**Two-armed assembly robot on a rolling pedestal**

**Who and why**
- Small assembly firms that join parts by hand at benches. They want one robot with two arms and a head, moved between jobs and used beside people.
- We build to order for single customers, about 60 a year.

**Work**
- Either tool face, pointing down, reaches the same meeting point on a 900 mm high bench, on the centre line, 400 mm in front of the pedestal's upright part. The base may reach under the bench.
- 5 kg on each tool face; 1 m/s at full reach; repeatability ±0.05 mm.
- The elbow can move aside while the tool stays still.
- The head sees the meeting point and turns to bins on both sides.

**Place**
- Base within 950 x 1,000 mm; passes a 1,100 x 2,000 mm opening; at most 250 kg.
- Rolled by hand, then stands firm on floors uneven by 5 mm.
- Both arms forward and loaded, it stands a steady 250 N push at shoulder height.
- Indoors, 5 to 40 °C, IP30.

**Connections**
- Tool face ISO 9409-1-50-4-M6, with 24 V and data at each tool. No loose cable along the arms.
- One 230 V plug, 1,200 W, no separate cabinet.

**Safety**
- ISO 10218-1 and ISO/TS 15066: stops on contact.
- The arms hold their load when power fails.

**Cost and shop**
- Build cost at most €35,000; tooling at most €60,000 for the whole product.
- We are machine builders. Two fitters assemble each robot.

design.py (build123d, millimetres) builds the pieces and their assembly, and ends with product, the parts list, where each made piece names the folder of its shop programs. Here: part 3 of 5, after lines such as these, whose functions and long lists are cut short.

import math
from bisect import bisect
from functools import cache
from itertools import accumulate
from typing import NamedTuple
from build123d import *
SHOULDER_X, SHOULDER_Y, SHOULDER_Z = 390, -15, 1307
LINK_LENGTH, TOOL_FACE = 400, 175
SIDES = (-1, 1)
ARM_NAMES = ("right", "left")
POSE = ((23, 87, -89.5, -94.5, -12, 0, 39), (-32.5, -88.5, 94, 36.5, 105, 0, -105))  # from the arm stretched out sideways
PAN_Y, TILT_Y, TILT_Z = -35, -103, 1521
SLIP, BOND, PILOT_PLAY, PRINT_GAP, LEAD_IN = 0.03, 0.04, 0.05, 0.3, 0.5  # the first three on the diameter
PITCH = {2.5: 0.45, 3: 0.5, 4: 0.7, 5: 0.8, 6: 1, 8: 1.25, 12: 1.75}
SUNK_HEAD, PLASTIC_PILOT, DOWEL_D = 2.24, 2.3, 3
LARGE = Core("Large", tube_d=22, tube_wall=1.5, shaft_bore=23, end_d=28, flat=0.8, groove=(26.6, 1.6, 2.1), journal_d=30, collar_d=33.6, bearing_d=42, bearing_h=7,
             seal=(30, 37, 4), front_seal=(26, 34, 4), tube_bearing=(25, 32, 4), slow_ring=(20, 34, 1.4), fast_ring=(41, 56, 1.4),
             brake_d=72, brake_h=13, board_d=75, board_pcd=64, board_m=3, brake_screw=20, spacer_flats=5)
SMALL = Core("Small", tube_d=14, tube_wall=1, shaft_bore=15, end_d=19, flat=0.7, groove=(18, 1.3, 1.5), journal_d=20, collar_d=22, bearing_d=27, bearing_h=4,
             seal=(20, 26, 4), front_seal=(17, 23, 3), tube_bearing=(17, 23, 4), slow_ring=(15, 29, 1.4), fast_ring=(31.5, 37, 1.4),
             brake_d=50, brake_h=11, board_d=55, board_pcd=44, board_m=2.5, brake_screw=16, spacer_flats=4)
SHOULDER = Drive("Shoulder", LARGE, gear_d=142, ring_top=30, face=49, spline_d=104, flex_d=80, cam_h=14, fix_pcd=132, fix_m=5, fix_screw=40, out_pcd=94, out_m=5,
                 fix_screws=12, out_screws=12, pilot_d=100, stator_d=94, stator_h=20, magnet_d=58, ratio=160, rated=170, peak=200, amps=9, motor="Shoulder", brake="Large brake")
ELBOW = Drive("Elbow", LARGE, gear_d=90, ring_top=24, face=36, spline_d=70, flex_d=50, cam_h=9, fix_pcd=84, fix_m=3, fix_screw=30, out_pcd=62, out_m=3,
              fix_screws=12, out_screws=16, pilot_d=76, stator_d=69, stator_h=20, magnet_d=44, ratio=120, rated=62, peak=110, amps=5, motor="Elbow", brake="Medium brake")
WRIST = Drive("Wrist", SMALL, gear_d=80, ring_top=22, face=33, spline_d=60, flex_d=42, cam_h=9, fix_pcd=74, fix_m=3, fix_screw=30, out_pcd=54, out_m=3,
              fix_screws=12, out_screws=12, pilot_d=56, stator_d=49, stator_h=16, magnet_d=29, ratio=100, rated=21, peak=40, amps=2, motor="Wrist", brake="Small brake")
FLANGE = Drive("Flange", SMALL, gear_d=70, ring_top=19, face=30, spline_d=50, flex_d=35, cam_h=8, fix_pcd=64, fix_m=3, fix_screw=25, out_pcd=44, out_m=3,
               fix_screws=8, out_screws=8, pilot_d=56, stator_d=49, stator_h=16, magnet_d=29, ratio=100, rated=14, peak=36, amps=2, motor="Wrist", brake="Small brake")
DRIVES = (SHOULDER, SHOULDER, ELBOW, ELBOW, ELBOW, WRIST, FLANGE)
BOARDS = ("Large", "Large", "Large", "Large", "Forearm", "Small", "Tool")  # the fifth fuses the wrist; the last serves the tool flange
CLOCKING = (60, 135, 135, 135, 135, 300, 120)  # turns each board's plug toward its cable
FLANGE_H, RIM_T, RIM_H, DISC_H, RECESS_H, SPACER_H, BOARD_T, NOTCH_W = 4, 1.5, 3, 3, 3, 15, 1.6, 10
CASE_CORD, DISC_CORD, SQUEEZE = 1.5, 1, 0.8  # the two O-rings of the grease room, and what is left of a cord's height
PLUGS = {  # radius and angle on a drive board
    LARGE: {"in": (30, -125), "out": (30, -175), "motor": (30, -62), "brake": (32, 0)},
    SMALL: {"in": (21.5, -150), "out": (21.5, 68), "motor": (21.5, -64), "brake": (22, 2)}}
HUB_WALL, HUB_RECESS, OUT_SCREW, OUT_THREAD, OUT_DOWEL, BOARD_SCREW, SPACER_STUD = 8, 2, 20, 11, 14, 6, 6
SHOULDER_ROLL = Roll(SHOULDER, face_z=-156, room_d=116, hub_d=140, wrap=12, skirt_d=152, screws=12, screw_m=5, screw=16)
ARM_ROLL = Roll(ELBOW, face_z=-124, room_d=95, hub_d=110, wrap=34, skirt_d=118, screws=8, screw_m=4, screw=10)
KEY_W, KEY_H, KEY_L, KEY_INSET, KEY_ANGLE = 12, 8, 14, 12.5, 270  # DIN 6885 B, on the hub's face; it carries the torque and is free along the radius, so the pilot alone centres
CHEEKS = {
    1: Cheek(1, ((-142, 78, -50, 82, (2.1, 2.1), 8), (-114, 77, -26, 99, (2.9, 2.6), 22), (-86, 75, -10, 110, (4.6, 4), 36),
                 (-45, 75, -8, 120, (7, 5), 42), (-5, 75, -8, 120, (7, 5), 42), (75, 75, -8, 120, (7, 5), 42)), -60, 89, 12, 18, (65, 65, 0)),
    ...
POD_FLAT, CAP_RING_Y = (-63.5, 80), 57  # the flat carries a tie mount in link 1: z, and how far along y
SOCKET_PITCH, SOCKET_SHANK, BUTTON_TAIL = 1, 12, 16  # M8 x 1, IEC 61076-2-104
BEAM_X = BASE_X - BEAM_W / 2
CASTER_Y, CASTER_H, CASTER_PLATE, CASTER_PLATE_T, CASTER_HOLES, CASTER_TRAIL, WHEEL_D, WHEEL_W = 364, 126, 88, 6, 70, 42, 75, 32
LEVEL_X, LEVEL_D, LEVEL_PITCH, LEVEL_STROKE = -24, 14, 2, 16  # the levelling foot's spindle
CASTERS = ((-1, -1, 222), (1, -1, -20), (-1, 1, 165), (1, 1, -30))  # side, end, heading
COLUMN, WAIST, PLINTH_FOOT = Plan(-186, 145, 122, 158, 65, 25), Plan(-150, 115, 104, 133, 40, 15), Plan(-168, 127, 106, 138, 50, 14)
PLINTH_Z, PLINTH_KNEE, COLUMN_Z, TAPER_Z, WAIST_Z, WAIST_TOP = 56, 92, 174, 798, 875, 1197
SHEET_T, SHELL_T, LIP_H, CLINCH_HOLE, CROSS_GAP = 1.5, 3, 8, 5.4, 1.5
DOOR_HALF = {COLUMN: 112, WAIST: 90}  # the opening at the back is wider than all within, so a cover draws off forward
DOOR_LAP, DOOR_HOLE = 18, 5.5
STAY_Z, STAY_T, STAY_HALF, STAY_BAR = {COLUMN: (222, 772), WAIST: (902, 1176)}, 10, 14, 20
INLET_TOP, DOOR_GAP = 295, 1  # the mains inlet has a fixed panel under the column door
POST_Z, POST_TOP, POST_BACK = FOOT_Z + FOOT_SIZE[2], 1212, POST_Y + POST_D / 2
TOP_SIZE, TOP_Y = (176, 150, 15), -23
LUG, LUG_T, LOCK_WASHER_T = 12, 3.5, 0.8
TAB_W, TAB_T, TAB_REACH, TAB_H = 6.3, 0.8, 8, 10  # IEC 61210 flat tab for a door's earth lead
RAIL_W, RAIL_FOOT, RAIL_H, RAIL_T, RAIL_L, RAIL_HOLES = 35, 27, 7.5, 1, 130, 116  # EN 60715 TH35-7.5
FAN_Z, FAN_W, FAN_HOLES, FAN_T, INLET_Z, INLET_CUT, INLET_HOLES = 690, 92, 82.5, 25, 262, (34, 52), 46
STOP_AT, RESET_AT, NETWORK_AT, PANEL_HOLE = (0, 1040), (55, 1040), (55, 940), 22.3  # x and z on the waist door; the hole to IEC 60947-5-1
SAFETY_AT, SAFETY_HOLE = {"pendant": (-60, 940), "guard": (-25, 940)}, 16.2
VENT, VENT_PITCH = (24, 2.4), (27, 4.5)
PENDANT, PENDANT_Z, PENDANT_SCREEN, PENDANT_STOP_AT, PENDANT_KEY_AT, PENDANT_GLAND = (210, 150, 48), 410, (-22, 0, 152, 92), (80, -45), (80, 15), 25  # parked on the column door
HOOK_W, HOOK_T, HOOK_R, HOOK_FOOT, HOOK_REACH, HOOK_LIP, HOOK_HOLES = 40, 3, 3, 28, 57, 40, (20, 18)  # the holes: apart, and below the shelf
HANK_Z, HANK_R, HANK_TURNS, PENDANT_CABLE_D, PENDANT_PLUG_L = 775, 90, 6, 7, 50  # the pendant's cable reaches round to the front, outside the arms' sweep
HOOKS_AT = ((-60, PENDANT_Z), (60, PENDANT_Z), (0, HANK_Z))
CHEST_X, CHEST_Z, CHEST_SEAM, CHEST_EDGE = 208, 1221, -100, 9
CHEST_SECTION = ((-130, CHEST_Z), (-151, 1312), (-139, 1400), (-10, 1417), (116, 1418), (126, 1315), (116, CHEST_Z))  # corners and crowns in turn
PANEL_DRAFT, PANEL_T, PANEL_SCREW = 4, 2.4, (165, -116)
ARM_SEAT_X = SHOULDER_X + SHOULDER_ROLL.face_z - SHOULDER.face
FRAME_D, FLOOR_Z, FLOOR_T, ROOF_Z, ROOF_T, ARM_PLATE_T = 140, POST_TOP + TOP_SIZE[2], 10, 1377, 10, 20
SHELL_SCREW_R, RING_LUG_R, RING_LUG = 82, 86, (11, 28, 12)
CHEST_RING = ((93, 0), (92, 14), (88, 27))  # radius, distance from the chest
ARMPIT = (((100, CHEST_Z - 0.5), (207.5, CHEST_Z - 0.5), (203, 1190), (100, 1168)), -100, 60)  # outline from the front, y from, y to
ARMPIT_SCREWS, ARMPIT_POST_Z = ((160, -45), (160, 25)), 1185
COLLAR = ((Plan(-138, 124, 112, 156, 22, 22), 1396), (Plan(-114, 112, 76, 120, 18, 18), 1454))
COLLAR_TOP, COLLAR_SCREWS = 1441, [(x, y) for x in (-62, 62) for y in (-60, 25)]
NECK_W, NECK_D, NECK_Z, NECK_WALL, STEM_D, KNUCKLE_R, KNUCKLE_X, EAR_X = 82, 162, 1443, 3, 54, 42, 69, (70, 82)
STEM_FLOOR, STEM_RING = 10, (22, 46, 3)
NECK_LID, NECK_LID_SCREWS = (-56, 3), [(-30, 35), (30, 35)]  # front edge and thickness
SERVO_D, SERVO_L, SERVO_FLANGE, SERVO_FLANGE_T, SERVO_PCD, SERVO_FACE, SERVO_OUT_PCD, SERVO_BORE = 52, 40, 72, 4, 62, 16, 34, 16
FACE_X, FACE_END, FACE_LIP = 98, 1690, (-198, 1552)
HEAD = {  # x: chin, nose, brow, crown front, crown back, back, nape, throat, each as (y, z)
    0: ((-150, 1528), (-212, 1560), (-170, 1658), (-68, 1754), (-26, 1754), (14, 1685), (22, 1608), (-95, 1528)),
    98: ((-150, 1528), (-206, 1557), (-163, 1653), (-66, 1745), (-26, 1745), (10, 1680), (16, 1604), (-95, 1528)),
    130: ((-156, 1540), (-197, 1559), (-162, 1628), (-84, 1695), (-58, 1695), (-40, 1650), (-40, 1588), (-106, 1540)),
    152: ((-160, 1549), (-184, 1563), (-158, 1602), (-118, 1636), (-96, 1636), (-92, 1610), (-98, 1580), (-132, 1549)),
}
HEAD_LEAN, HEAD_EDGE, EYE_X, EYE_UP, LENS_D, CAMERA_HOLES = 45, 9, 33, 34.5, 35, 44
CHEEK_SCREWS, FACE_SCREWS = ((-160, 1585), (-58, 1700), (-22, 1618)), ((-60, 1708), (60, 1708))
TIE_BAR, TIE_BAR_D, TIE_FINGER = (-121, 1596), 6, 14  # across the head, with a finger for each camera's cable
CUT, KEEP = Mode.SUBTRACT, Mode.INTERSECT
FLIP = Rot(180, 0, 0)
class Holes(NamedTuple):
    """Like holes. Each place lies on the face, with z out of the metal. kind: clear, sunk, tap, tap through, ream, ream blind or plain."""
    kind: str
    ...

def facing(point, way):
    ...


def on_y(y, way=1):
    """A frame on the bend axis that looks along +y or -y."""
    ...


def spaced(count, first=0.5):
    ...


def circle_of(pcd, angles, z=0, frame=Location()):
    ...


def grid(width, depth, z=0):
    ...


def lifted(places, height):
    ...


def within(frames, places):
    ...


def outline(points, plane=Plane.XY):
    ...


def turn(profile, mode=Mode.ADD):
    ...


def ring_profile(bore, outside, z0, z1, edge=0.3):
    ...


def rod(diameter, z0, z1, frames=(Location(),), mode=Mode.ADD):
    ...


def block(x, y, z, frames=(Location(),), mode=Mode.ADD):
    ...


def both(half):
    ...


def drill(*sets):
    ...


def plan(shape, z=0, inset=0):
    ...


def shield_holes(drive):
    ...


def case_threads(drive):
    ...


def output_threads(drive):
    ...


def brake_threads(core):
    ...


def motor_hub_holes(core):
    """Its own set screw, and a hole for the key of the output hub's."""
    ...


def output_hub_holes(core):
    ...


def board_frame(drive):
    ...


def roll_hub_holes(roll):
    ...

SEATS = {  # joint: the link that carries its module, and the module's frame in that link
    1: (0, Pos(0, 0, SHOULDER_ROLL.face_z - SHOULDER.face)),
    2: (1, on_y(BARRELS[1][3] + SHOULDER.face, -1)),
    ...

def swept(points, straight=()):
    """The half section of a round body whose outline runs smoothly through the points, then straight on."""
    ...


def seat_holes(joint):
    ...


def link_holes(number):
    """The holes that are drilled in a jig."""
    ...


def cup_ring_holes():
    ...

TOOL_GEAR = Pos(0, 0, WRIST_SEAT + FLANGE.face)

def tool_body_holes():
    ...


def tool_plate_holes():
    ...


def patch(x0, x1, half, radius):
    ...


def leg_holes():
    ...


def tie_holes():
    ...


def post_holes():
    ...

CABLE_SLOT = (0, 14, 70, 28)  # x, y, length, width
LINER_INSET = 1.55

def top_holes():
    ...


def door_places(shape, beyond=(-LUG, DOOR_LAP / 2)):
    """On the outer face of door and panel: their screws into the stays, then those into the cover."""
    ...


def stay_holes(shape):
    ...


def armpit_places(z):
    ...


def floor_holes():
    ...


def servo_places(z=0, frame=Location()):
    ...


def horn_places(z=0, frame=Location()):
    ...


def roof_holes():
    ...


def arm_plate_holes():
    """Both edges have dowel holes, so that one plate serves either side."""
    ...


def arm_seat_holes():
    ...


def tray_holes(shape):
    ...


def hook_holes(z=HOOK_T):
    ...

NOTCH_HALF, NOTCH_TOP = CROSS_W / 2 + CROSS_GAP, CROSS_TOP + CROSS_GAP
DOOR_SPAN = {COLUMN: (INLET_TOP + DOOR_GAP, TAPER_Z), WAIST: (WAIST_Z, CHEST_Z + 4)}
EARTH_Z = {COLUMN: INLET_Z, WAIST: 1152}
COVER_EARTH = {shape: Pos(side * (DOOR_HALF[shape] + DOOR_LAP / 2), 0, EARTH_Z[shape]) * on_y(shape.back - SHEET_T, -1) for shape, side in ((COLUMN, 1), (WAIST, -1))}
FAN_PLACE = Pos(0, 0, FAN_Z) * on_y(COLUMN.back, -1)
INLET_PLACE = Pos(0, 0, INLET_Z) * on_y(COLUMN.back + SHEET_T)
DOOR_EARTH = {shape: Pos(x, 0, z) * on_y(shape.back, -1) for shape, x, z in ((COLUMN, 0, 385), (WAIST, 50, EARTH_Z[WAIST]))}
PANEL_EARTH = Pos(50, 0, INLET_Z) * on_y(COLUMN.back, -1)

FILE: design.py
STOP_PLACE, RESET_PLACE, NETWORK_PLACE, *SAFETY_PLACES = (Pos(x, 0, z) * on_y(WAIST.back + SHEET_T) for x, z in (STOP_AT, RESET_AT, NETWORK_AT, *SAFETY_AT.values()))
SHEET_EARTHS = [*(sheet[shape] for shape in EARTH_Z for sheet in (DOOR_EARTH, COVER_EARTH)), PANEL_EARTH]
EARTH_NUTS = [place * Pos(0, 0, LOCK_WASHER_T + TAB_T * (place in DOOR_EARTH.values())) for place in SHEET_EARTHS]
HOOK_PLACES = [Pos(x, 0, z) * on_y(COLUMN.back + SHEET_T) for x, z in HOOKS_AT]
PENDANT_PLACE = Pos(0, 0, PENDANT_Z + PENDANT[1] / 2) * on_y(COLUMN.back + SHEET_T + HOOK_REACH - HOOK_R - PENDANT[2])
PENDANT_OUTLET = Pos(HANK_R, -PENDANT[1] / 2 + 5, PENDANT[2] / 2) * Rot(90, 0, 0)
FAN_SCREWS = within([FAN_PLACE * FLIP], grid(FAN_HOLES, FAN_HOLES, SHEET_T))
VENTS = {COLUMN: [((0, FAN_Z), 1, 19), *(((side * VENT_PITCH[0], FAN_Z), 1, 13) for side in SIDES), ((0, 345), 6, 10)], WAIST: [((0, 1125), 4, 6)]}  # middle, columns, rows


def back_holes(shape, earth):
    """For the screws of a door or panel, its earth stud, and the head of the cover's."""
    return [Holes("plain", DOOR_HOLE, SHEET_T, door_places(shape)), Holes("clear", 4, SHEET_T, [earth]), Holes("plain", 10, 2 * SHEET_T, [COVER_EARTH[shape]])]


def make_door(shape):
    low, high = DOOR_SPAN[shape]
    with BuildPart() as part:
        with BuildSketch(Plane.XZ.offset(-shape.back - SHEET_T)):
            with Locations((0, (low + high) / 2)):
                RectangleRounded(2 * (DOOR_HALF[shape] + DOOR_LAP), high - low, 4)
            for middle, columns, rows in VENTS[shape]:
                with Locations(middle), GridLocations(*VENT_PITCH, columns, rows):
                    SlotOverall(*VENT, mode=CUT)
        extrude(amount=SHEET_T)
        drill(*back_holes(shape, DOOR_EARTH[shape]))
        if shape == COLUMN:
            drill(Holes("clear", 4, SHEET_T, FAN_SCREWS + within(HOOK_PLACES, hook_holes(0))))
        else:
            drill(Holes("plain", PANEL_HOLE, SHEET_T, [STOP_PLACE, RESET_PLACE, NETWORK_PLACE]), Holes("plain", SAFETY_HOLE, SHEET_T, SAFETY_PLACES))
    return part.part


def make_inlet_panel():
    """Stays on the frame with the mains wiring when the column door comes off."""
    with BuildPart() as part:
        with BuildSketch(Plane.XZ.offset(-COLUMN.back - SHEET_T)):
            with Locations((0, (NOTCH_TOP + INLET_TOP) / 2)):
                RectangleRounded(2 * (DOOR_HALF[COLUMN] + DOOR_LAP), INLET_TOP - NOTCH_TOP, 4)
            with Locations((0, INLET_Z)):
                Rectangle(*INLET_CUT, mode=CUT)
        extrude(amount=SHEET_T)
        drill(*back_holes(COLUMN, PANEL_EARTH), Holes("clear", 3, SHEET_T, circle_of(INLET_HOLES, (0, 180), 0, INLET_PLACE)))
    return part.part


def make_column_top(side):
    """Front (-1) or back half of the taper from column to waist, caught by its lips between the two covers."""
    lip = SHEET_T + 0.5
    with BuildPart() as part:
        loft([plan(COLUMN, TAPER_Z), plan(COLUMN, TAPER_Z + 1.6), plan(WAIST, WAIST_Z)], ruled=True)
        extrude(plan(COLUMN, TAPER_Z, lip), -LIP_H)
        extrude(plan(WAIST, WAIST_Z, lip) & Pos(0, WAIST.front, WAIST_Z) * patch(*both(DOOR_HALF[WAIST] - 3), 30, 1), LIP_H)
        loft([plan(COLUMN, TAPER_Z - LIP_H, 5), plan(COLUMN, TAPER_Z, 5), plan(WAIST, WAIST_Z, 5), plan(WAIST, WAIST_Z + LIP_H, 5)], ruled=True, mode=CUT)
        split(bisect_by=Plane(on_y(0.1 * side, side)), keep=Keep.TOP)
    return part.part


def make_waist_band():
    """Bonded on the waist cover, and open at the back like it."""
    height, front = CHEST_Z - CROSS_GAP - WAIST_TOP, TOP_Y - TOP_SIZE[1] / 2 - 2
    with BuildPart() as part:
        extrude(plan(WAIST, WAIST_TOP), height)
        extrude(plan(WAIST, WAIST_TOP, SHEET_T + 0.5), -LIP_H)
        extrude(plan(WAIST, WAIST_TOP - LIP_H, 4.5), height + LIP_H - SHELL_T, mode=CUT)
        extrude(Pos(0, front + 150, WAIST_TOP - LIP_H) * patch(*both(DOOR_HALF[WAIST]), 150, 10), height + LIP_H, mode=CUT)
    return part.part


# ================================================================ chest
@cache
def chest_body(wall=0, end_wall=0):
    """The chest behind its front panel, barrel-topped and flat below."""
    _, _, _, crown, high, back, low = CHEST_SECTION
    front = (CHEST_SEAM - wall, PANEL_TOP - wall)
    with BuildPart() as part:
        with BuildSketch(Plane.YZ) as sketch:
            with BuildLine():
                ThreePointArc(front, (crown[0], crown[1] - wall), (high[0] - wall, high[1] - wall))
                ThreePointArc((high[0] - wall, high[1] - wall), (back[0] - wall, back[1]), (low[0] - wall, low[1] + wall))
                Polyline((low[0] - wall, low[1] + wall), (front[0], CHEST_Z + wall), front)
            make_face()
            fillet(sketch.vertices().sort_by(Axis.X)[-2:], 16 - wall)
        extrude(amount=CHEST_X - end_wall, both=True)
        ends = [e for face in part.faces().filter_by(Axis.X) for e in face.edges().sort_by(Axis.Y)[1:]]
        fillet(ends, CHEST_EDGE - end_wall)
    return part.part


PANEL_TOP = CHEST_SECTION[2][1] + 7


def panel_section(depth, wall):
    """The panel's outline so far in front of its rim."""
    inset = wall + depth * math.tan(math.radians(PANEL_DRAFT))
    with BuildSketch(Plane.XZ.offset(depth - CHEST_SEAM)) as sketch:
        with Locations((0, (PANEL_TOP + CHEST_Z) / 2)):
            RectangleRounded(2 * (CHEST_X - inset), PANEL_TOP - CHEST_Z - 2 * inset, CHEST_EDGE + 4 - inset)
    return sketch.sketch


@cache
def panel_body(wall=0, past=0):
    """A drafted tray whose front is crowned both ways."""
    low, crown, high = CHEST_SECTION[:3]
    with BuildPart() as front:
        with BuildSketch(Plane.YZ):
            with BuildLine():
                ThreePointArc((low[0] + 6 + wall, low[1] - 10), (crown[0] + wall, crown[1]), (high[0] + 6 + wall, high[1] + 20))
                Polyline((high[0] + 6 + wall, high[1] + 20), (0, high[1] + 20), (0, low[1] - 10), (low[0] + 6 + wall, low[1] - 10))
            make_face()
        revolve(axis=PANEL_CROWN, revolution_arc=10)
    with BuildPart() as part:
        extrude(panel_section(-past, wall), 60 + past, taper=PANEL_DRAFT)
        add(front.part.rotate(PANEL_CROWN, -5), mode=KEEP)
        fillet(part.faces().sort_by(Axis.Y)[0].edges(), CHEST_EDGE - wall)
    return part.part


PANEL_CROWN = Axis((0, 4000, 0), (0, 0, 1))


def panel_places(depth=0):
    rise = (CHEST_SEAM - PANEL_SCREW[1]) * math.tan(math.radians(PANEL_DRAFT))
    return [Pos(side * PANEL_SCREW[0], PANEL_SCREW[1], z) * Rot(angle, 0, 0) * Pos(0, 0, -depth)
            for side in SIDES for z, angle in ((CHEST_Z + rise, 180 - PANEL_DRAFT), (PANEL_TOP - rise, PANEL_DRAFT))]


def panel_holes():
    return [Holes("clear", 3, PANEL_T + 2, lifted(panel_places(), 1))]

def make_chest_panel():
    with BuildPart() as part:
        add(panel_body())
        add(panel_body(PANEL_T, 1), mode=CUT)
        split(bisect_by=Plane.XZ.offset(PRINT_GAP - CHEST_SEAM), keep=Keep.TOP)
        drill(*panel_holes())
    return part.part


CHEST_END = Plane(origin=(CHEST_X, SHOULDER_Y, SHOULDER_Z), x_dir=(0, 0, 1), z_dir=(1, 0, 0)).location
SHELL_ANGLES = spaced(4)


def make_chest_shell(side):
    """One half of the chest, seen from the front; its end wall is screwed to the arm plate."""
    end_wall = CHEST_X - ARM_SEAT_X
    lugs = panel_places(PANEL_T + 0.05)[2:]
    with BuildPart() as part:
        add(chest_body())
        add(chest_body(SHELL_T, SHELL_T), mode=CUT)
        split(bisect_by=Plane.YZ.offset(0.15), keep=Keep.TOP)
        rod(12, -end_wall, -1, circle_of(2 * SHELL_SCREW_R, SHELL_ANGLES, 0, CHEST_END))
        for lug, way in zip(lugs, SIDES):
            block(both(7), (-way * 6, way * 26), (-9, 0), [lug])
            block(both(7), (way * 17, way * 26), (-9, 0.5), [lug])
        rod(SHOULDER.rim_d + 3, -end_wall, 0, [CHEST_END], CUT)
        block((0, TOP_SIZE[0] / 2 + 2), (CHEST_SEAM, TOP_Y + TOP_SIZE[1] / 2 + 2), (CHEST_Z, CHEST_Z + 10), mode=CUT)
        block((0, 74), (-82, 40), (ROOF_Z, 1430), mode=CUT)
        drill(Holes("clear", 4, end_wall, circle_of(2 * SHELL_SCREW_R, SHELL_ANGLES, 0, CHEST_END)),
              Holes("plain", 15, SHELL_T, armpit_places(CHEST_Z)[2:]), Holes("plain", PLASTIC_PILOT, 9, lugs))
        if side < 0:
            mirror(about=Plane.YZ, mode=Mode.REPLACE)
    return part.part


def ring_screw_places(height=0):
    return [facing((RING_LUG_R + height, side * 8, RING_LUG[2] / 2), (1, 0, 0)) for side in SIDES]


def make_ring_carrier():
    """Lies under the chest shell's screws, and has a lug for each half of the chest ring."""
    ears, halves = circle_of(2 * SHELL_SCREW_R, SHELL_ANGLES), circle_of(0, (0, 180))
    with BuildPart() as part:
        rod(2 * SHELL_SCREW_R - 2, 0, SHELL_T)
        rod(12, 0, SHELL_T, ears)
        block((RING_LUG_R - RING_LUG[0], RING_LUG_R), both(RING_LUG[1] / 2), (0, RING_LUG[2]), halves)
        rod(SHOULDER.rim_d + 3, 0, SHELL_T, mode=CUT)
        drill(Holes("clear", 4, SHELL_T, lifted(ears, SHELL_T)), Holes("plain", PLASTIC_PILOT, RING_LUG[0], within(halves, ring_screw_places())))
    return part.part


def make_chest_ring():
    """Upper or lower half of the dark ring between chest and arm, over the screws of link 1."""
    length = CHEST_RING[-1][1]
    with BuildPart() as part:
        revolve(swept(CHEST_RING), Axis.Z)
        revolve(swept([(r - SHELL_T, z - SHELL_T) for r, z in CHEST_RING]), Axis.Z, mode=CUT)
        rod(SHOULDER_ROLL.skirt_d + 3, 0, length, mode=CUT)
        split(bisect_by=Plane.YZ.offset(0.2), keep=Keep.TOP)
        block((RING_LUG_R, CHEST_RING[0][0] - SHELL_T + 0.5), both(RING_LUG[1] / 2), (0, RING_LUG[2]))
        rod(6.5, 0, 20, ring_screw_places(SHELL_T), CUT)
        drill(Holes("clear", 3, SHELL_T, ring_screw_places(SHELL_T)))
    return part.part


def make_armpit_cover(side):
    """The dark wedge under each end of the chest; two posts reach up to the chest floor."""
    (points, front, back), posts = ARMPIT, armpit_places(FLOOR_Z)[2:]
    with BuildPart() as part:
        extrude(outline(points, Plane.XZ.offset(-back)), back - front, dir=(0, -1, 0))
        fillet([e for e in part.edges() if e.center().Z < CHEST_Z - 1 and e.center().X > points[0][0] + 1], 7)
        with BuildSketch(Plane.XZ.offset(6 - back)):
            Polygon(*[(x - 6, z + 5) for x, z in points[::-1]], align=None)
        extrude(amount=back - front - 12, mode=CUT)
        extrude(plan(WAIST, 1150, -0.8), 80, mode=CUT)
        rod(13, 0, FLOOR_Z - ARMPIT_POST_Z, posts)
        rod(8, 4, 60, posts, CUT)
        drill(Holes("clear", 4, 4, lifted(posts, 4)))
        if side < 0:
            mirror(about=Plane.YZ, mode=Mode.REPLACE)
    return part.part


def make_collar():
    posts, roof = [Pos(x, y) for x, y in COLLAR_SCREWS], ROOF_Z + ROOF_T
    (foot, low), (top, high) = COLLAR
    with BuildPart() as room:
        loft([plan(foot, low - 1, 3.5), plan(top, high - 1, 3.5)])
        split(bisect_by=Plane.XY.offset(COLLAR_TOP - SHELL_T), keep=Keep.BOTTOM)
    with BuildPart() as part:
        loft([plan(foot, low), plan(top, high)])
        fillet(part.faces().sort_by(Axis.Z)[-1].edges(), 7)
        extrude(outline([(-150, COLLAR_TOP), (60, COLLAR_TOP), (92, high + 1), (-150, high + 1)], Plane.YZ), 150, both=True, mode=CUT)
        add(room.part, mode=CUT)
        extrude(outline([(-150, PANEL_TOP + 0.5), (CHEST_SEAM - 2, PANEL_TOP + 0.5), (-55, 1414), (-10, 1418), (45, 1420.5), (140, 1420.5), (140, 1380), (-150, 1380)], Plane.YZ),
                200, both=True, mode=CUT)
        chamfer(Wire.combine(part.edges(Select.NEW)).sort_by(SortBy.LENGTH)[-1].edges(), 1)
        rod(14, roof, COLLAR_TOP - 1, posts)
        rod(9, roof + 4, COLLAR_TOP, posts, CUT)
        rod(STEM_D + 3, roof, COLLAR_TOP, [Pos(0, PAN_Y)], CUT)
        drill(Holes("clear", 4, 4, lifted(posts, roof + 4)))
    return part.part


# ================================================================ neck and head
PAN_SEAT = Pos(0, PAN_Y, ROOF_Z + ROOF_T)
TILT_AXIS = Plane(origin=(0, TILT_Y, TILT_Z), x_dir=(0, 0, 1), z_dir=(1, 0, 0)).location
TILT_SEAT = TILT_AXIS * Pos(0, 0, EAR_X[0] - SERVO_FACE)
PIVOT_X, PIVOT_D, PIVOT_FLANGE, PIVOT_FLANGE_T, PIVOT_PCD, PIVOT_BEARING = EAR_X[1] - 5, 8, 40, 3, 30, (8, 22, 7)
PIVOT = TILT_AXIS * FLIP * Pos(0, 0, PIVOT_X)
SERVO_SOCKETS = within(circle_of(41, (90, 270), -SERVO_L - 5), [FLIP * Rot(0, 0, 90)])  # JST PH, bus in and bus out


def make_servo_case():
    with BuildPart() as part:
        turn([(SERVO_BORE / 2 + 1.1, -SERVO_L), (SERVO_D / 2, -SERVO_L, 1), (SERVO_D / 2, 0), (SERVO_FLANGE / 2, 0), (SERVO_FLANGE / 2, SERVO_FLANGE_T),
              (SERVO_D / 2, SERVO_FLANGE_T), (SERVO_D / 2, 12, 0.5), (21.1, 12), (21.1, 7.1), (23.1, 7.1), (23.1, 3.9), (SERVO_BORE / 2 + 1.1, 3.9)])
        block(both(5.8), both(3.1), (-5, 0), SERVO_SOCKETS)
        block(both(5), both(2.35), (-4.6, 0), SERVO_SOCKETS, CUT)
        drill(Holes("clear", 3, SERVO_FLANGE_T, servo_places(SERVO_FLANGE_T)))
    return part.part


def make_servo_output():
    with BuildPart() as part:
        turn([(SERVO_BORE / 2, -SERVO_L), (SERVO_BORE / 2 + 1, -SERVO_L), (SERVO_BORE / 2 + 1, 4), (23, 4), (23, 7), (21, 7), (21, SERVO_FACE, 0.5), (SERVO_BORE / 2, SERVO_FACE, 1)])
        drill(Holes("plain", 3, 8, horn_places()))
    return part.part


def make_neck():
    """A hollow post on a round stem; the knuckle in front holds the tilt servo and the far bearing."""
    horn, seat, lid = ROOF_Z + ROOF_T + SERVO_FACE, EAR_X[0] - SERVO_FACE, TILT_Z - NECK_LID[1]
    posts = [Pos(x, y) for x, y in NECK_LID_SCREWS]
    with BuildPart() as part:
        extrude(Pos(0, PAN_Y, NECK_Z) * patch(*both(NECK_W / 2), NECK_D / 2, 9), TILT_Z - NECK_Z)
        rod(2 * KNUCKLE_R, *both(KNUCKLE_X), [TILT_AXIS])
        rod(STEM_D, horn, NECK_Z, [Pos(0, PAN_Y)])
        extrude(Pos(0, PAN_Y, NECK_Z + NECK_WALL) * patch(*both(NECK_W / 2 - NECK_WALL), NECK_D / 2 - NECK_WALL, 5), lid - NECK_Z - NECK_WALL, mode=CUT)
        rod(2 * (KNUCKLE_R - NECK_WALL), 10 - KNUCKLE_X, seat - 10, [TILT_AXIS], CUT)
        rod(SERVO_D + 0.6, 0, seat, [TILT_AXIS], CUT)
        rod(SERVO_FLANGE + 2, seat, KNUCKLE_X, [TILT_AXIS], CUT)
        rod(PIVOT_BEARING[1] + BOND, -KNUCKLE_X, PIVOT_BEARING[2] - KNUCKLE_X, [TILT_AXIS], CUT)
        rod(18, -KNUCKLE_X, 0, [TILT_AXIS], CUT)
        rod(STEM_D - 2 * NECK_WALL, horn + STEM_FLOOR, NECK_Z + NECK_WALL, [Pos(0, PAN_Y)], CUT)
        rod(SERVO_BORE + 4, horn, NECK_Z, [Pos(0, PAN_Y)], CUT)
        block(both(NECK_W), (NECK_LID[0], 60), (lid, TILT_Z), mode=CUT)
        extrude(Pos(-15, TILT_Y - 4, TILT_Z) * patch(*both(22), 17, 8), KNUCKLE_R, mode=CUT)  # the camera leads' way
        rod(17, lid - 12, lid, posts)
        drill(Holes("clear", 3, STEM_FLOOR, horn_places(STEM_FLOOR, PAN_SEAT)), Holes("plain", PLASTIC_PILOT, 12, servo_places(0, TILT_SEAT) + lifted(posts, lid)))
    return part.part


def make_stem_ring():
    """Spreads the screws' pull over the floor of the neck's stem."""
    inside, outside, thickness = STEM_RING
    with BuildPart() as part:
        rod(outside, 0, thickness)
        rod(inside, 0, thickness, mode=CUT)
        drill(Holes("clear", 3, thickness, horn_places(thickness - SERVO_FACE)))
    return part.part


def make_neck_lid():
    with BuildPart() as part:
        extrude(Pos(0, PAN_Y, TILT_Z) * patch(*both(NECK_W / 2), NECK_D / 2, 9), -NECK_LID[1])
        split(bisect_by=Plane(on_y(NECK_LID[0] + PRINT_GAP)), keep=Keep.TOP)
        drill(Holes("clear", 3, NECK_LID[1], [Pos(x, y, TILT_Z) for x, y in NECK_LID_SCREWS]))
    return part.part


def pivot_profile():
    tip, pin = KNUCKLE_X - PIVOT_BEARING[2] - PIVOT_X - 1, (PIVOT_D - SLIP) / 2  # it slides in its bearing, so the servo alone locates the head
    return [(0, tip), (pin, tip, LEAD_IN), (pin, 0), (PIVOT_FLANGE / 2, 0, 0.3), (PIVOT_FLANGE / 2, PIVOT_FLANGE_T, 0.3), (0, PIVOT_FLANGE_T)]


def pivot_holes():
    return [Holes("clear", 3, PIVOT_FLANGE_T, circle_of(PIVOT_PCD, (90, 180, 270), PIVOT_FLANGE_T))]


def make_tilt_pivot():
    with BuildPart() as part:
        turn(pivot_profile())
        drill(*pivot_holes())
    return part.part


def head_section(points, at, wall):
    chin, nose, brow, crown, peak, back, nape, throat = points
    with BuildSketch(Plane.YZ.offset(at)) as sketch:
        with BuildLine():
            Polyline(nape, throat, chin, nose)
            ThreePointArc(nose, brow, crown)
            Line(crown, peak)
            ThreePointArc(peak, back, nape)
        make_face()
        fillet(sketch.vertices(), HEAD_EDGE)
        if wall:
            offset(amount=-wall)
    return sketch.sketch


@cache
def head_body(wall=0):
    """The crowned middle of the head."""
    with BuildPart() as part:
        between = lambda share: [Vector(a) + (Vector(b) - Vector(a)) * abs(share) ** 2.2 for a, b in zip(HEAD[0], HEAD[FACE_X])]
        loft([head_section(between(k / 4), k / 4 * (FACE_X + wall), wall) for k in range(-4, 5)])
    return part.part


def face_zone(gap=0):
    """What the white face takes of the head, seen from the side."""
    return outline([(-230, FACE_LIP[1]), (FACE_LIP[0] - 2, FACE_LIP[1]), (FACE_LIP[0], FACE_LIP[1] + 4), (FACE_LIP[0], 1570),
                    (-170, 1590 - gap), (-60, FACE_END - gap), (40, FACE_END - gap), (40, 1770), (-230, 1770)], Plane.YZ)


def eye_places(depth=0):
    chin, nose = (Vector(0, *p) for p in HEAD[0][:2])
    up = (nose - chin).normalized()
    return [Plane(origin=chin + up * EYE_UP + Vector(side * EYE_X, 0, 0), x_dir=(1, 0, 0), z_dir=(0, -up.Z, up.Y)).location * Pos(0, 0, -depth) for side in SIDES]


def camera_screw_places(depth):
    return within(eye_places(depth), [Pos(side * CAMERA_HOLES / 2, 0) * FLIP for side in SIDES])


def cheek_screw_places(side, x):
    return [facing((side * x, y, z), (-side, 0, 0)) for y, z in CHEEK_SCREWS]


def face_screw_places(y):
    return [Pos(x, 0, z) * on_y(y) for x, z in FACE_SCREWS]


HEAD_FRAME = Pos(0, TILT_Y, TILT_Z) * Rot(-HEAD_LEAN, 0, 0)
TIE_FINGERS = [Pos(x, *TIE_BAR) * Rot(100, 0, 0) for x in both(6)]


def along_head(shape):
    """A shell of the head in its own frame, whose z runs along the face."""
    with BuildPart() as part:
        add(HEAD_FRAME.inverse() * shape)
    return part.part


def make_head_base():
    """Chin, nape and two side walls, on two ears that continue the knuckle."""
    with BuildPart() as walls:
        add(head_body(SHELL_T - 1))
        block(both(FACE_X - 4), both(300), (1400, 1800), mode=CUT)
        block(both(FACE_X), both(300), (1400, 1800), mode=KEEP)
        rod(70, *both(FACE_X), [Pos(0, 15, 110) * TILT_AXIS], CUT)
    with BuildPart() as face_room:
        extrude(face_zone(PRINT_GAP), FACE_X + 1, both=True)
        add(head_body(SHELL_T + PRINT_GAP), mode=CUT)
    with BuildPart() as part:
        add(head_body())
        add(head_body(SHELL_T), mode=CUT)
        add(walls.part)
        add(face_room.part, mode=CUT)
        block(both(FACE_X + 1), (-230, FACE_LIP[0] + 1), (FACE_LIP[1] - PRINT_GAP, 1650), mode=CUT)
        block(both(FACE_X - 2), (-20, -8), (FACE_SCREWS[0][1] - 5, FACE_SCREWS[0][1] + 5))
        rod(TIE_BAR_D, *both(FACE_X - 2), [facing((0, *TIE_BAR), (1, 0, 0))])
        rod(TIE_BAR_D - 1, 0, TIE_FINGER, within(TIE_FINGERS, [on_y(0)]))
        rod(8, -10, 0, camera_screw_places(12))
        rod(2 * KNUCKLE_R + 4, *both(EAR_X[0]), [TILT_AXIS], CUT)
        rod(2 * KNUCKLE_R, *EAR_X, [TILT_AXIS, TILT_AXIS * FLIP])
        rod(7, 5, 40, horn_places(0, TILT_SEAT), CUT)
        rod(PIVOT_FLANGE + 0.6, 0, 40, [PIVOT], CUT)
        drill(Holes("clear", 3, 5, horn_places(5, TILT_SEAT)), Holes("plain", PIVOT_D + 0.6, 8, [PIVOT]),
              Holes("plain", PLASTIC_PILOT, 8, within([PIVOT], lifted(pivot_holes()[0].places, -PIVOT_FLANGE_T)) + camera_screw_places(12)),
              Holes("plain", PLASTIC_PILOT, 12, face_screw_places(-8)), Holes("plain", LENS_D + 1, 6, eye_places()),
              Holes("clear", 3, 4, cheek_screw_places(1, FACE_X - 4) + cheek_screw_places(-1, FACE_X - 4)))
    return along_head(part.part)


def make_face_panel():
    with BuildPart() as room:
        add(head_body(SHELL_T))
        rod(11, 0, 30, face_screw_places(-8), CUT)
    with BuildPart() as part:
        add(head_body())
        add(room.part, mode=CUT)
        extrude(face_zone(), FACE_X - PRINT_GAP, both=True, mode=KEEP)
        rod(6.5, 3, 30, face_screw_places(-8), CUT)
        drill(Holes("clear", 3, 3, face_screw_places(-5)))
    return along_head(part.part)


def make_head_cheek(side):
    stations = list(HEAD)[1:]
    with BuildPart() as room:
        loft([head_section(HEAD[x], x - SHELL_T, SHELL_T) for x in stations])
        rod(9, -12, 4, cheek_screw_places(1, FACE_X), CUT)
        split(bisect_by=Plane.YZ.offset(FACE_X + SHELL_T), keep=Keep.TOP)
    with BuildPart() as part:
        loft([head_section(HEAD[x], x, 0) for x in stations])
        add(room.part, mode=CUT)
        rod(70, FACE_X, FACE_X + SHELL_T + 1, [Pos(0, 15, 110) * TILT_AXIS], CUT)
        drill(Holes("plain", PLASTIC_PILOT, 10, cheek_screw_places(1, FACE_X)))
        if side < 0:
            mirror(about=Plane.YZ, mode=Mode.REPLACE)
    return along_head(part.part)


def make_chin_lip():
    with BuildPart() as part:
        with BuildSketch(Plane((0, HEAD[0][0][0] - 5, HEAD[0][0][1] - 8))):
            RectangleRounded(2 * FACE_X - 8, 17, 8)
        extrude(amount=17)
        fillet(part.faces().sort_by(Axis.Z)[0].edges(), 6)
        add(head_body(), mode=CUT)
    return part.part


def make_camera():
    """z = 0 is the face of its fixing plate; the lens looks along +z."""
    with BuildPart() as part:
        block(both(CAMERA_HOLES / 2 + 5), both(8), (-3, 0))
        block(both(14), both(14), (-20, 0))
        turn([(0, 0), (13, 0), (13, 6), (LENS_D / 2, 6), (LENS_D / 2, 15, 1), (13.5, 15), (12, 11), (0, 11)])
        drill(Holes("clear", 3, 3, circle_of(CAMERA_HOLES, (0, 180))))
    return part.part


def make_lens():
    with BuildPart() as part:
        with BuildSketch(Plane.XZ):
            with BuildLine():
                TangentArc((0, 14.5), (11.8, 12), tangent=(1, 0))
                Polyline((11.8, 12), (11.8, 11), (0, 11), (0, 14.5))
            make_face()
        revolve(axis=Axis.Z)
    return part.part


def make_lock_washer(bore, outside):
    """DIN 6798 A: its teeth bite through zinc and paint."""
    with BuildPart() as part:
        turn(ring_profile(bore, outside, 0, LOCK_WASHER_T, 0.05))
        block((0.375 * outside, outside), both(0.15), (0, LOCK_WASHER_T), [Rot(0, 0, a) for a in spaced(11)], CUT)
    return part.part


def make_nut(size, across, height):
    with BuildPart() as part:
        with BuildSketch():
            RegularPolygon(across / 2, 6, major_radius=False)
            Circle(size / 2, mode=CUT)
        extrude(amount=height)
    return part.part


# ================================================================ places
def link_frames(side, angles):
    """The frame of the arm's root, then of links 1 to 7."""
    frames = [Plane(origin=(side * SHOULDER_X, SHOULDER_Y, SHOULDER_Z), x_dir=(0, 0, side), z_dir=(side, 0, 0)).location]
    for joint, angle in enumerate(angles, 1):
        frames.append(frames[-1] * (Pos(0, 0, LINK_LENGTH * (joint in (3, 5))) * Rot(0, 0, angle) if joint % 2 else Rot(0, angle, 0)))
    return frames


LINKS = [link_frames(side, angles) for side, angles in zip(SIDES, POSE)]
MODULES = [(arm, joint) for arm in (0, 1) for joint in range(1, 8)]
HERE, ABOUT = [Location()], [Rot(0, 0, 180), Location()]
TIE_MOUNTS = {1: Pos(0, 63, POD_FLAT[0]), 2: Pos(0, 0, 62) * on_y(-CHEEKS[2].floor, -1), 3: Pos(0, 0, -74) * on_y(CHEEKS[3].floor),
              4: Pos(0, 0, 58) * on_y(-CHEEKS[4].floor, -1), 5: Pos(0, 0, -52) * on_y(CHEEKS[5].floor), 7: TOOL_GEAR * Pos(19, 0, HUB_WALL)}


def on_stay(name, shape, copy, side, y):
    return f"{name} stay-{copy}", Pos(side * STAY_HALF, y, STAY_Z[shape][copy - 1]) * Rot(0, 0, -90 * side) * on_y(0)


COLUMN_MOUNTS = {  # what each is stuck to, and where
    **{f"{rail} {level}": ("Post-1", Pos(x, 0, z) * on_y(POST_BACK)) for rail, x in (("24 V", -36), ("48 V", 36)) for level, z in (("low", 800), ("high", 870))},
    "stop low": on_stay("Column", COLUMN, 2, 1, 85), "stop high": on_stay("Waist", WAIST, 1, 1, 75), "fan": on_stay("Waist", WAIST, 1, -1, 60),
    "right": on_stay("Waist", WAIST, 2, -1, 30), "left": on_stay("Waist", WAIST, 2, 1, 30), "head": on_stay("Waist", WAIST, 2, -1, 50),
    "fan low": ("Column stay-2", Pos(-85, 0, STAY_Z[COLUMN][1]) * on_y(COLUMN.back - STAY_BAR, -1)),
    "door": ("Waist door-1", Pos(20, 0, 975) * on_y(WAIST.back, -1))}
HEAD_MOUNTS = {"slot": ("Slot liner-1", Pos(0, 0, FLOOR_Z + 4) * on_y(CABLE_SLOT[1] - CABLE_SLOT[3] / 2 + LINER_INSET)),
               "neck": ("Neck-1", Pos(NECK_WALL - NECK_W / 2, -66, 1492) * Rot(32, 0, 0) * Rot(0, 0, -90) * on_y(0)),
               "floor": ("Chest floor-1", Pos(0, -56, FLOOR_Z + FLOOR_T)),
               "wall": ("Neck-1", Pos(NECK_WALL - NECK_W / 2, -42, 1488) * Rot(40, 0, 0) * Rot(0, 0, -90) * on_y(0))}
CASTER_SEATS = [Pos(side * BEAM_X, end * CASTER_Y) for side, end, _ in CASTERS]
CASTER_HORNS = [seat * Rot(0, 0, caster[2]) for seat, caster in zip(CASTER_SEATS, CASTERS)]
CASTER_AXLES = within(CASTER_HORNS, [Pos(CASTER_TRAIL, 0, WHEEL_D / 2) * on_y(0)])


def seat(arm, joint):
    link, frame = SEATS[joint]
    return LINKS[arm][link] * frame * Rot(0, 0, CLOCKING[joint - 1])


def output(arm, joint):
    """The module's frame as its output carries it round. Joint 6 is fitted the other way about, with its output on link 5."""
    return LINKS[arm][5 if joint == 6 else joint] * Pos(0, 0, -LINK_LENGTH * (joint in (3, 5))) * SEATS[joint][1]


def modules_with(kind):
    return [(arm, joint) for arm, joint in MODULES if kind in (DRIVES[joint - 1], DRIVES[joint - 1].core, BOARDS[joint - 1], None)]


def in_modules(kind, places=lambda drive: HERE, frame=seat):
    return [frame(arm, joint) * place for arm, joint in modules_with(kind) for place in places(DRIVES[joint - 1])]


def on_links(*numbers, places=lambda number: HERE):
    return [frames[number] * place for frames in LINKS for number in numbers for place in places(number)]


def bearing_places(drive):
    return [Location(), Pos(0, 0, drive.shield_z - drive.core.bearing_h)]


def at_level(kind, level, frame=seat):
    return in_modules(kind, lambda drive: [Pos(0, 0, level(drive))], frame)


def guide_place(arm, joint):
    """On the drive board, with its finger across the hole from the plug whose cable goes through the joint."""
    drive = DRIVES[joint - 1]
    return seat(arm, joint) * board_frame(drive) * Pos(0, 0, BOARD_T) * Rot(0, 0, PLUGS[drive.core]["in" if joint == 6 else "out"][1] + 180)


def placed(piece, places):
    return [place * piece for place in places]


# ================================================================ how it goes together
NAVY, WHITE, BLUE, SLATE = "#2f3349 paint", "white paint", "#141c8c paint", "#3a3d4e paint"
ZENITH, NADIR, FRONT, BACK = [0, 0, 1], [0, 0, -1], [0, -1, 0], [0, 1, 0]
CORE_PARTS = ("inner ring", "outer ring", "seal", "front seal", "circlip", "wave spring", "brake screw", "motor hub", "output hub", "tube inner ring", "tube outer ring",
              "motor encoder", "output encoder", "spacer", "board screw", "cable guide")
MOTOR_PARTS = ("stator", "magnet rotor", "bearing shield")


def point(frame, *xyz):
    return [round(v, 3) for v in (frame * Pos(*xyz)).position]


def heading(frame, *xyz):
    return [round(v, 6) for v in ((frame * Pos(*(xyz or ZENITH))).position - frame.position).normalized()]


def copies(piece, count, index=0):
    """The names of the index-th set of count copies."""
    return [f"{piece}-{index * count + k + 1}" for k in range(count)]


def piece_name(joint, part):
    drive = DRIVES[joint - 1]
    own = {"brake": drive.brake, "brake disc": f"{drive.brake} disc", "drive board": f"{BOARDS[joint - 1]} drive board"}
    own |= {name: f"{drive.motor} {name}" for name in MOTOR_PARTS}
    return own.get(part, f"{(drive.core if part in CORE_PARTS else drive).name} {part}")


def parts_of(arm, joint, part, count):
    name = piece_name(joint, part)
    return copies(name, count, [module for module in MODULES if piece_name(module[1], part) == name].index((arm, joint)))


def part_of(arm, joint, part):
    return parts_of(arm, joint, part, 1)[0]


def made(name, material, finish, holes=()):
    return {name: {"folder": name.lower().replace(" ", "_"), "material": material, "finish": finish, **threads(h for h in holes if h.kind.startswith("tap"))}}


def threads(sets):
    found = [{"male": False, "d": h.size, "pitch": h.fine_pitch or PITCH[h.size], "from": point(p, 0, 0, 0), "to": point(p, 0, 0, -h.depth)} for h in sets for p in h.places]
    return {"threads": found} if found else {}


def bought(name, finish, grams, material="steel", **more):
    return {"bought": name, "finish": finish, "material": material, "grams": grams, **more}

def piece_list():
    pieces = made("Leg", "cast iron", SLATE, leg_holes()) | made("Power board", "FR4", "green")
    for name, holes in (("Tie plate", tie_holes()), ("Foot plate", ()), ("Post", post_holes()), ("Top plate", top_holes()), ("Chest floor", floor_holes()), ("Chest web", ())):
        pieces |= made(name, "mild steel S235", "dark grey paint", holes)
    for name, shape, finish in (("Column", COLUMN, WHITE), ("Waist", WAIST, NAVY)):
        pieces |= made(f"{name} stay", "mild steel S235", "dark grey paint", stay_holes(shape)) | made(f"{name} tray", "mild steel S235", "zinc steel", tray_holes(shape))
        pieces |= made(f"{name} cover", "steel DC01", finish) | made(f"{name} door", "steel DC01", finish)
    pieces |= made("Inlet panel", "steel DC01", WHITE) | made("Pendant hook", "aluminium 5052-H32", WHITE)
    covers = {("PETG", NAVY): ("Collar",), ("PETG", "black paint"): ("Waist band",),
              ("PETG", WHITE): ("Right chest shell", "Left chest shell"), ("resin", WHITE): ("Cup front", "Cup back", "Cup lid"), ("ABS", WHITE): ("Chest panel",),
              ("PA12", NAVY): ("Plinth front", "Plinth back", "Chest ring", "Ring carrier", "Right armpit cover", "Left armpit cover", "Neck", "Neck lid", "Head base", "Right cheek", "Left cheek"),
              ("PA12", WHITE): ("Column top front", "Column top back", "Face", "Chin lip", "Shoulder cap"), ("PA12", BLUE): ("Wrist band",)}
    for look, names in covers.items():
        for name in names:
            pieces |= made(name, *look)
    pieces |= made("Arm plate", "aluminium 6061-T6", "aluminium", arm_plate_holes() + arm_seat_holes()) | made("Chest roof", "aluminium 6061-T6", "aluminium", roof_holes())
    pieces |= made("Tilt pivot", "stainless steel 303", "stainless steel") | made("Trim ring", "aluminium 5052-H32", "polished aluminium") | made("Stem ring", "mild steel S235", "zinc steel")
    pieces |= made("Tool body", "aluminium 6061-T6", "polished aluminium", tool_body_holes()) | made("Tool plate", "stainless steel 303", "stainless steel", tool_plate_holes())
    for number in range(2, 6):
        pieces |= made(f"Side cover {number}", "aluminium 5052-H32", WHITE)
    for number in range(1, 7):
        holes = link_holes(number) + [seat_holes(joint) for joint, (link, _) in SEATS.items() if link == number] + [cup_ring_holes()] * (number in (2, 4))
        pieces |= made(f"Link {number}", "aluminium A356", WHITE, holes)
    for roll in (SHOULDER_ROLL, ARM_ROLL):
        pieces |= made(f"{roll.drive.name} roll hub", "aluminium 7075-T6", "aluminium", roll_hub_holes(roll))
        pieces[f"{roll.drive.name} skirt screw"] = {"bought": f"ISO10642 M{roll.screw_m}x{roll.screw}"}
    gears = {SHOULDER: (32, 178, 281, 484, 3100), ELBOW: (20, 52, 64, 113, 810), WRIST: (17, 31, 51, 70, 570),
             FLANGE: (14, 10, 14, 36, 410)}  # size; rated, average and repeated peak N m; grams
    motors = {"Shoulder": (430, 1.58, 540), "Elbow": (230, 0.74, 260), "Wrist": (100, 0.3, 110)}  # watts, N m, grams
    brakes = {"Shoulder": (5, 2, 200), "Elbow": (5, 0.8, 190), "Wrist": (3.5, 0.3, 90)}  # the same; each slips below its gear's repeated peak
    for drive, (size, rated, average, peak, gear_grams) in gears.items():
        name, core, (watts, torque, motor_grams), (coil, holding, brake_grams) = drive.name, drive.core, motors[drive.motor], brakes[drive.motor]
        gear = f"high-torque strain wave reducer with crossed roller bearing, hollow, size {size}, {drive.ratio}:1, rated {rated}, average {average}, peak {peak} N m"
        motor = f"frameless servo motor {drive.stator_d} x {drive.stator_h}, 48 V {watts} W, {torque} N m"
        brake = f"spring-applied brake {core.brake_d} x {core.brake_h}, 24 V {coil} W, {holding} N m"
        pieces |= made(f"{name} motor housing", "aluminium 6061-T6", "aluminium") | made(f"{drive.motor} bearing shield", "aluminium 6061-T6", "aluminium", shield_holes(drive))
        pieces |= made(f"{name} rotor shaft", "alloy steel 42CrMo4", "blackened steel") | made(f"{name} output disc", "aluminium 6061-T6", "aluminium")
        pieces |= made(f"{name} cable tube", "aluminium 6063-T6", "aluminium")
        pieces |= {f"{name} gear case": bought(gear, "steel", round(0.45 * gear_grams), **threads([case_threads(drive)])),
                   f"{name} gear output": bought(gear, "steel", round(0.45 * gear_grams), **threads([output_threads(drive)])),
                   f"{name} wave generator": bought(gear, "steel", round(0.1 * gear_grams)),
                   f"{drive.motor} stator": bought(motor, "copper", round(0.75 * motor_grams)), f"{drive.motor} magnet rotor": bought(motor, "nickel", round(0.25 * motor_grams)),
                   drive.brake: bought(brake, "blackened steel", brake_grams, **threads([brake_threads(core)])), f"{drive.brake} disc": bought(brake, "steel", brake_grams // 10),
                   f"{name} case O-ring": {"bought": f"ORING {drive.relief_d - 2 * CASE_CORD:g}x{CASE_CORD}"},
                   f"{name} disc O-ring": {"bought": f"ORING {drive.recess_d - 2 * DISC_CORD:g}x{DISC_CORD}"},
                   f"{name} gear screw": {"bought": f"ISO4762 M{drive.fix_m}x{drive.fix_screw}"}, f"{name} output screw": {"bought": f"ISO4762 M{drive.out_m}x{OUT_SCREW}"}}
    for core, (rotor_type, rotor_grams), (tube_type, tube_grams), ring_grams in ((LARGE, (6806, 24), (6705, 7), 7), (SMALL, (6704, 6), (6703, 4), 3)):
        name, sizes = core.name, lambda *values: " x ".join(map(str, values))
        for part, share in (("inner", 0.35), ("outer", 0.65)):
            pieces[f"{name} {part} ring"] = bought(f"ball bearing {rotor_type}-2RS, {sizes(core.journal_d, core.bearing_d, core.bearing_h)}", "steel", round(share * rotor_grams, 1))
            pieces[f"{name} tube {part} ring"] = bought(f"ball bearing {tube_type}-2RS, {sizes(*core.tube_bearing)}", "steel", round(share * tube_grams, 1))
        fast_tracks = "nonius, 64 and 63 pole pairs" if core == LARGE else "45 pole pairs"
        pieces |= made(f"{name} motor hub", "aluminium 6061-T6", "aluminium", motor_hub_holes(core)) | made(f"{name} cable guide", "PA12", "white plastic")
        pieces |= made(f"{name} output hub", "aluminium 6061-T6", "aluminium", output_hub_holes(core))
        pieces |= {f"{name} seal": bought(f"shaft lip seal {sizes(*core.seal)}", "black rubber", 2, "rubber NBR"),
                   f"{name} front seal": bought(f"shaft lip seal {sizes(*core.front_seal)}", "black rubber", 2, "rubber NBR"),
                   f"{name} circlip": bought(f"circlip DIN 471 for a {core.end_d} shaft", "blackened steel", 2, "spring steel", flexible=True),
                   f"{name} wave spring": bought(f"bearing preload wave washer for a {core.bearing_d} bore, free height 2.5", "steel", 1, "spring steel", flexible=True),
                   f"{name} motor encoder": bought(f"axial multipole encoder ring {sizes(*core.fast_ring)}, {fast_tracks}", "dark grey", ring_grams),
                   f"{name} output encoder": bought(f"axial multipole encoder ring {sizes(*core.slow_ring)}, nonius, 32 and 31 pole pairs", "dark grey", 4),
                   f"{name} spacer": bought(f"hexagonal spacer M{core.board_m} x {SPACER_H}, male and female", "brass", 2, "brass", threads=[
                       {"male": male, "d": core.board_m, "pitch": PITCH[core.board_m], "from": [0, 0, z], "to": [0, 0, z + length]}
                       for male, z, length in ((True, SPACER_H, SPACER_STUD), (False, 0, BOARD_SCREW))]),
                   f"{name} brake screw": {"bought": f"ISO4762 M{core.board_m}x{core.brake_screw}"}, f"{name} board screw": {"bought": f"ISO4762 M{core.board_m}x{BOARD_SCREW}"}}
    for name in BOARDS:
        pieces |= made(f"{name} drive board", "FR4", "green")
    caster, servo, camera = "levelling swivel caster, wheel 75 x 32, 500 kg", "hollow geared servo actuator 24 V 20 W, 100:1", "camera 1.3 megapixel, USB, 5 V 1 W, with lens"
    panel_thread = {"threads": [{"male": True, "d": 8, "pitch": SOCKET_PITCH, "from": [0, 0, 0], "to": [0, 0, -SOCKET_SHANK]}]}
    stop_thread = {"d": 22, "pitch": 1.5, "from": [0, 0, -SHEET_T], "to": [0, 0, -12]}
    neck_thread, plug_thread = {"d": 16, "pitch": 1.5, "from": [0, 0, -SHEET_T], "to": [0, 0, -10]}, {"d": 12, "pitch": 1, "from": [0, 0, 13], "to": [0, 0, 5.5]}
    spindle = {"d": LEVEL_D, "pitch": LEVEL_PITCH, "from": [LEVEL_X, 0, 12]}
    pendant = "teach pendant 24 V 10 W, with emergency stop, three-position enabling switch and mode key"
    tie_mount = bought("bond-on cable tie mount 10 x 10", "white plastic", 0.3, "PA6")
    pieces |= {
        "Caster plate": bought(caster, "zinc steel", 600), "Caster wheel": bought(caster, "#262626 plastic", 160, "PA6"), "Caster pad": bought(caster, "black rubber", 90, "rubber NBR"),
        "Caster body": bought(caster, "#dcdcdc paint", 800, "aluminium", threads=[{"male": False, **spindle, "to": [LEVEL_X, 0, 48]}]),
        "Caster knob": bought(caster, "#b06428 plastic", 100, threads=[{"male": True, **spindle, "to": [LEVEL_X, 0, 48 + LEVEL_STROKE]}]),
        "Servo case": bought(servo, "black paint", 230, "aluminium"), "Servo output": bought(servo, "steel", 70, **threads([Holes("tap", 3, 8, horn_places())])),
        "Camera": bought(camera, "aluminium", 60, "aluminium"), "Lens": bought(camera, "#101014 plastic", 5, "glass"),
        "Arm supply": bought("enclosed power supply 230 V to 48 V 1000 W, with current sharing", "aluminium", 1950),
        "Logic supply": bought("DIN rail power supply 230 V to 24 V 240 W", "aluminium", 650),
        "Breaker": bought("two-pole circuit breaker 230 V 13 A", "light grey plastic", 230, "PA6 V0"),
        "Terminal block": bought("mains distribution terminal block, L, N and PE, 24 A", "grey plastic", 110, "PA6 V0"),
        "Safety relay": bought("safety relay 24 V with two-channel stop and enabling inputs and delayed outputs", "yellow plastic", 330, "PC V0"),
        "Contactor": bought("two-pole contactor 48 V DC 25 A a pole, coil 24 V, with mirror contact", "grey plastic", 480, "PA6 V0"),
        "Computer": bought("fanless robot control computer 24 V 40 W, three CAN FD ports", "dark grey paint", 1100, "aluminium"),
        "Braking resistor": bought("aluminium-clad braking resistor 4.7 ohm 300 W, with thermal switch", "aluminium", 600, "aluminium"),
        "Fan": bought("fan 92 x 25, 24 V 3 W, with threaded inserts", "black plastic", 100, "PBT-GF30", **threads([Holes("tap", 4, FAN_T, grid(FAN_HOLES, FAN_HOLES, FAN_T))])),
        "Mains inlet": bought("IEC 60320 C20 inlet with two-pole mains switch and filter 230 V 16 A", "black plastic", 150, "PA6 V0"),
        "Stop button": bought("emergency stop mushroom head 22 mm", "red plastic", 35, "PC", threads=[{"male": True, **stop_thread}]),
        "Stop contacts": bought("emergency stop switch block, two opening contacts 24 V", "black plastic", 35, "PC", threads=[{"male": False, **stop_thread}]),
        "Reset button": bought("flush push button head 22 mm", "blue plastic", 20, "PC", threads=[{"male": True, **stop_thread}]),
        "Pendant": bought(pendant, "dark grey plastic", 850, "ABS"), "Pendant stop": bought(pendant, "red plastic", 15, "PC"),
        "Pendant socket": bought("M12 panel socket, 17 poles, with leads", "nickel", 20, "brass", threads=[{"male": True, **neck_thread}, {"male": False, **plug_thread}]),
        "Pendant plug": bought("M12 cable plug, 17 poles", "black plastic", 18, "PA6", threads=[{"male": True, **plug_thread}]),
        "Button contacts": bought("push button switch block, one closing contact 24 V 4 A", "black plastic", 25, "PC", threads=[{"male": False, **stop_thread}]),
        "Safety socket": bought("M12 panel socket, 4 poles, with leads", "nickel", 20, "brass", threads=[{"male": True, **neck_thread}, {"male": False, **plug_thread}]),
        "Safety nut": bought("panel nut M16 x 1.5", "nickel", 3, "brass", threads=[{"male": False, **neck_thread, "from": [0, 0, 3], "to": [0, 0, 0]}]),
        "Bridging plug": bought("M12 bridging plug, pin 1 to 2 and 3 to 4", "black plastic", 12, "PA6", threads=[{"male": True, **plug_thread}]),
        "Network socket": bought("RJ45 panel feed-through 22 mm", "black plastic", 20, "PA6", threads=[{"male": True, **stop_thread}]),
        "Network nut": bought("panel nut M22 x 1.5", "black plastic", 2, "PA6", threads=[{"male": False, **stop_thread, "from": [0, 0, 5], "to": [0, 0, 0]}]),
        "Rail": bought(f"punched DIN rail 35 x 7.5, {RAIL_L} long", "zinc steel", 45), "Slot liner": bought("rubber strip 25 x 1.5", "black rubber", 8, "rubber NBR"),
        "Tool socket": bought("M8 panel socket, 4 poles, A-coded, with leads", "nickel", 6, "brass", **panel_thread),
        "Tool data socket": bought("M8 panel socket, 5 poles, B-coded, with leads", "nickel", 6, "brass", **panel_thread),
        "Teach button": bought("panel push button M8, 24 V, with leads", "black plastic", 4, "brass", **panel_thread),
        "Power spacer": bought("round spacer for M3, 6 long", "brass", 1, "brass"), "Chest lock washer": bought("serrated lock washer DIN 6798 A 8.4", "zinc steel", 0.7),
        "Hub key": bought(f"parallel key DIN 6885 B {KEY_W} x {KEY_H} x {KEY_L}", "steel", 10.5), "Board shim": bought("shim rings DIN 988 3 x 6, a pack of 0.3 to 1.7", "steel", 0.16),
        "Earth tab": bought(f"angled flat tab {TAB_W} x {TAB_T} for an M4 stud", "nickel", 0.9, "brass"),
        "Arm tie mount": tie_mount, "Column tie mount": tie_mount, "Head tie mount": tie_mount, "Earth lock washer": bought("serrated lock washer DIN 6798 A 4.3", "zinc steel", 0.2)}
    standard = {"ISO4762 M12x120": ["Leg bolt"], "ISO4762 M8x25": ["Chest bolt"], "ISO4762 M6x20": ["Roof screw"], "ISO4762 M8x16": ["Caster screw"], "ISO4762 M5x12": ["Tray screw"],
                "ISO4762 M5x10": ["Web screw"], "ISO4762 M4x35": ["Shell screw"], "ISO4762 M4x12": ["Plinth screw", "Armpit screw", "Collar screw"], "ISO4762 M4x10": ["Resistor screw"],
                "ISO4762 M4x8": ["Unit screw"], "ISO4762 M4x6": ["Rail screw", "Earth screw"], "ISO4762 M3x20": ["Stem screw"], "ISO4762 M3x8": ["Inlet screw", "Cup screw", "Shoulder cover screw"],
                "ISO4762 M3x12": ["Power screw", "Pan servo screw", "Horn screw"], "ISO7380 M4x12": ["Fan screw"], "ISO7380 M4x10": ["Hook screw"], "ISO7380 M4x8": ["Earth stud"], "ISO7380 M4x6": ["Door screw"],
                "ISO10642 M6x20": ["Floor screw"], "ISO10642 M3x14": ["Band screw"], "ISO10642 M3x10": ["Tool plate screw"], "ISO10642 M3x8": ["Cover screw", "Shield screw", "Case screw"],
                "TAPPING 2.9x13": ["Ring screw", "Tilt servo screw", "Cheek screw", "Face screw"], "TAPPING 2.9x9.5": ["Panel screw", "Lid screw", "Pivot screw", "Camera screw"],
                "ISO4032 M3": ["Inlet nut"], "ISO4032 M4": ["Earth nut", "Hook nut"], "CLINCH M4": ["Cover nut"], "INSERT M3x4": ["Band insert"], "ISO4026 M2.5x4": ["Hub set screw"],
                "ISO4026 M4x6": ["Grease plug"], "ISO2338 3x14": ["Output dowel"], "ISO2338 6x20": ["Frame dowel"], "BEARING 608": ["Tilt inner ring", "Tilt outer ring"]}
    return pieces | {name: {"bought": size} for size, names in standard.items() for name in names}


def put(names, way, travel=60):
    return {"put": [names] if isinstance(names, str) else names, "from": way, "travel": travel}


def steer(names, *moves):
    return {"put": [names] if isinstance(names, str) else names, "path": list(moves)}


def one_by_one(names, places, travel=30):
    """Screws that each go in along their own axis."""
    return [put(name, heading(place), travel) for name, place in zip(names, places)]


def aside(name, first, steps, way, travel):
    """A sub-assembly that is built on the bench and then fitted."""
    return [{"group": name, "steps": [{"put": [first]}, *steps]}, put(f"@{name}", way, travel)]


def joint_name(arm, joint):
    return f"{ARM_NAMES[arm]} J{joint}"


def link_name(arm, number):
    return f"{ARM_NAMES[arm]} link {number}" if number else "frame"


def arm_mount(arm, number):
    return copies("Arm tie mount", len(TIE_MOUNTS), arm)[list(TIE_MOUNTS).index(number)]


def tool_sockets(arm):
    return [f"Tool socket-{arm + 1}", f"Tool data socket-{arm + 1}"]


bodies, joins, joints, couples, drives, order = {"frame": []}, [], [], [], [], []


def carry(body, *names):
    bodies.setdefault(body, []).extend(names)
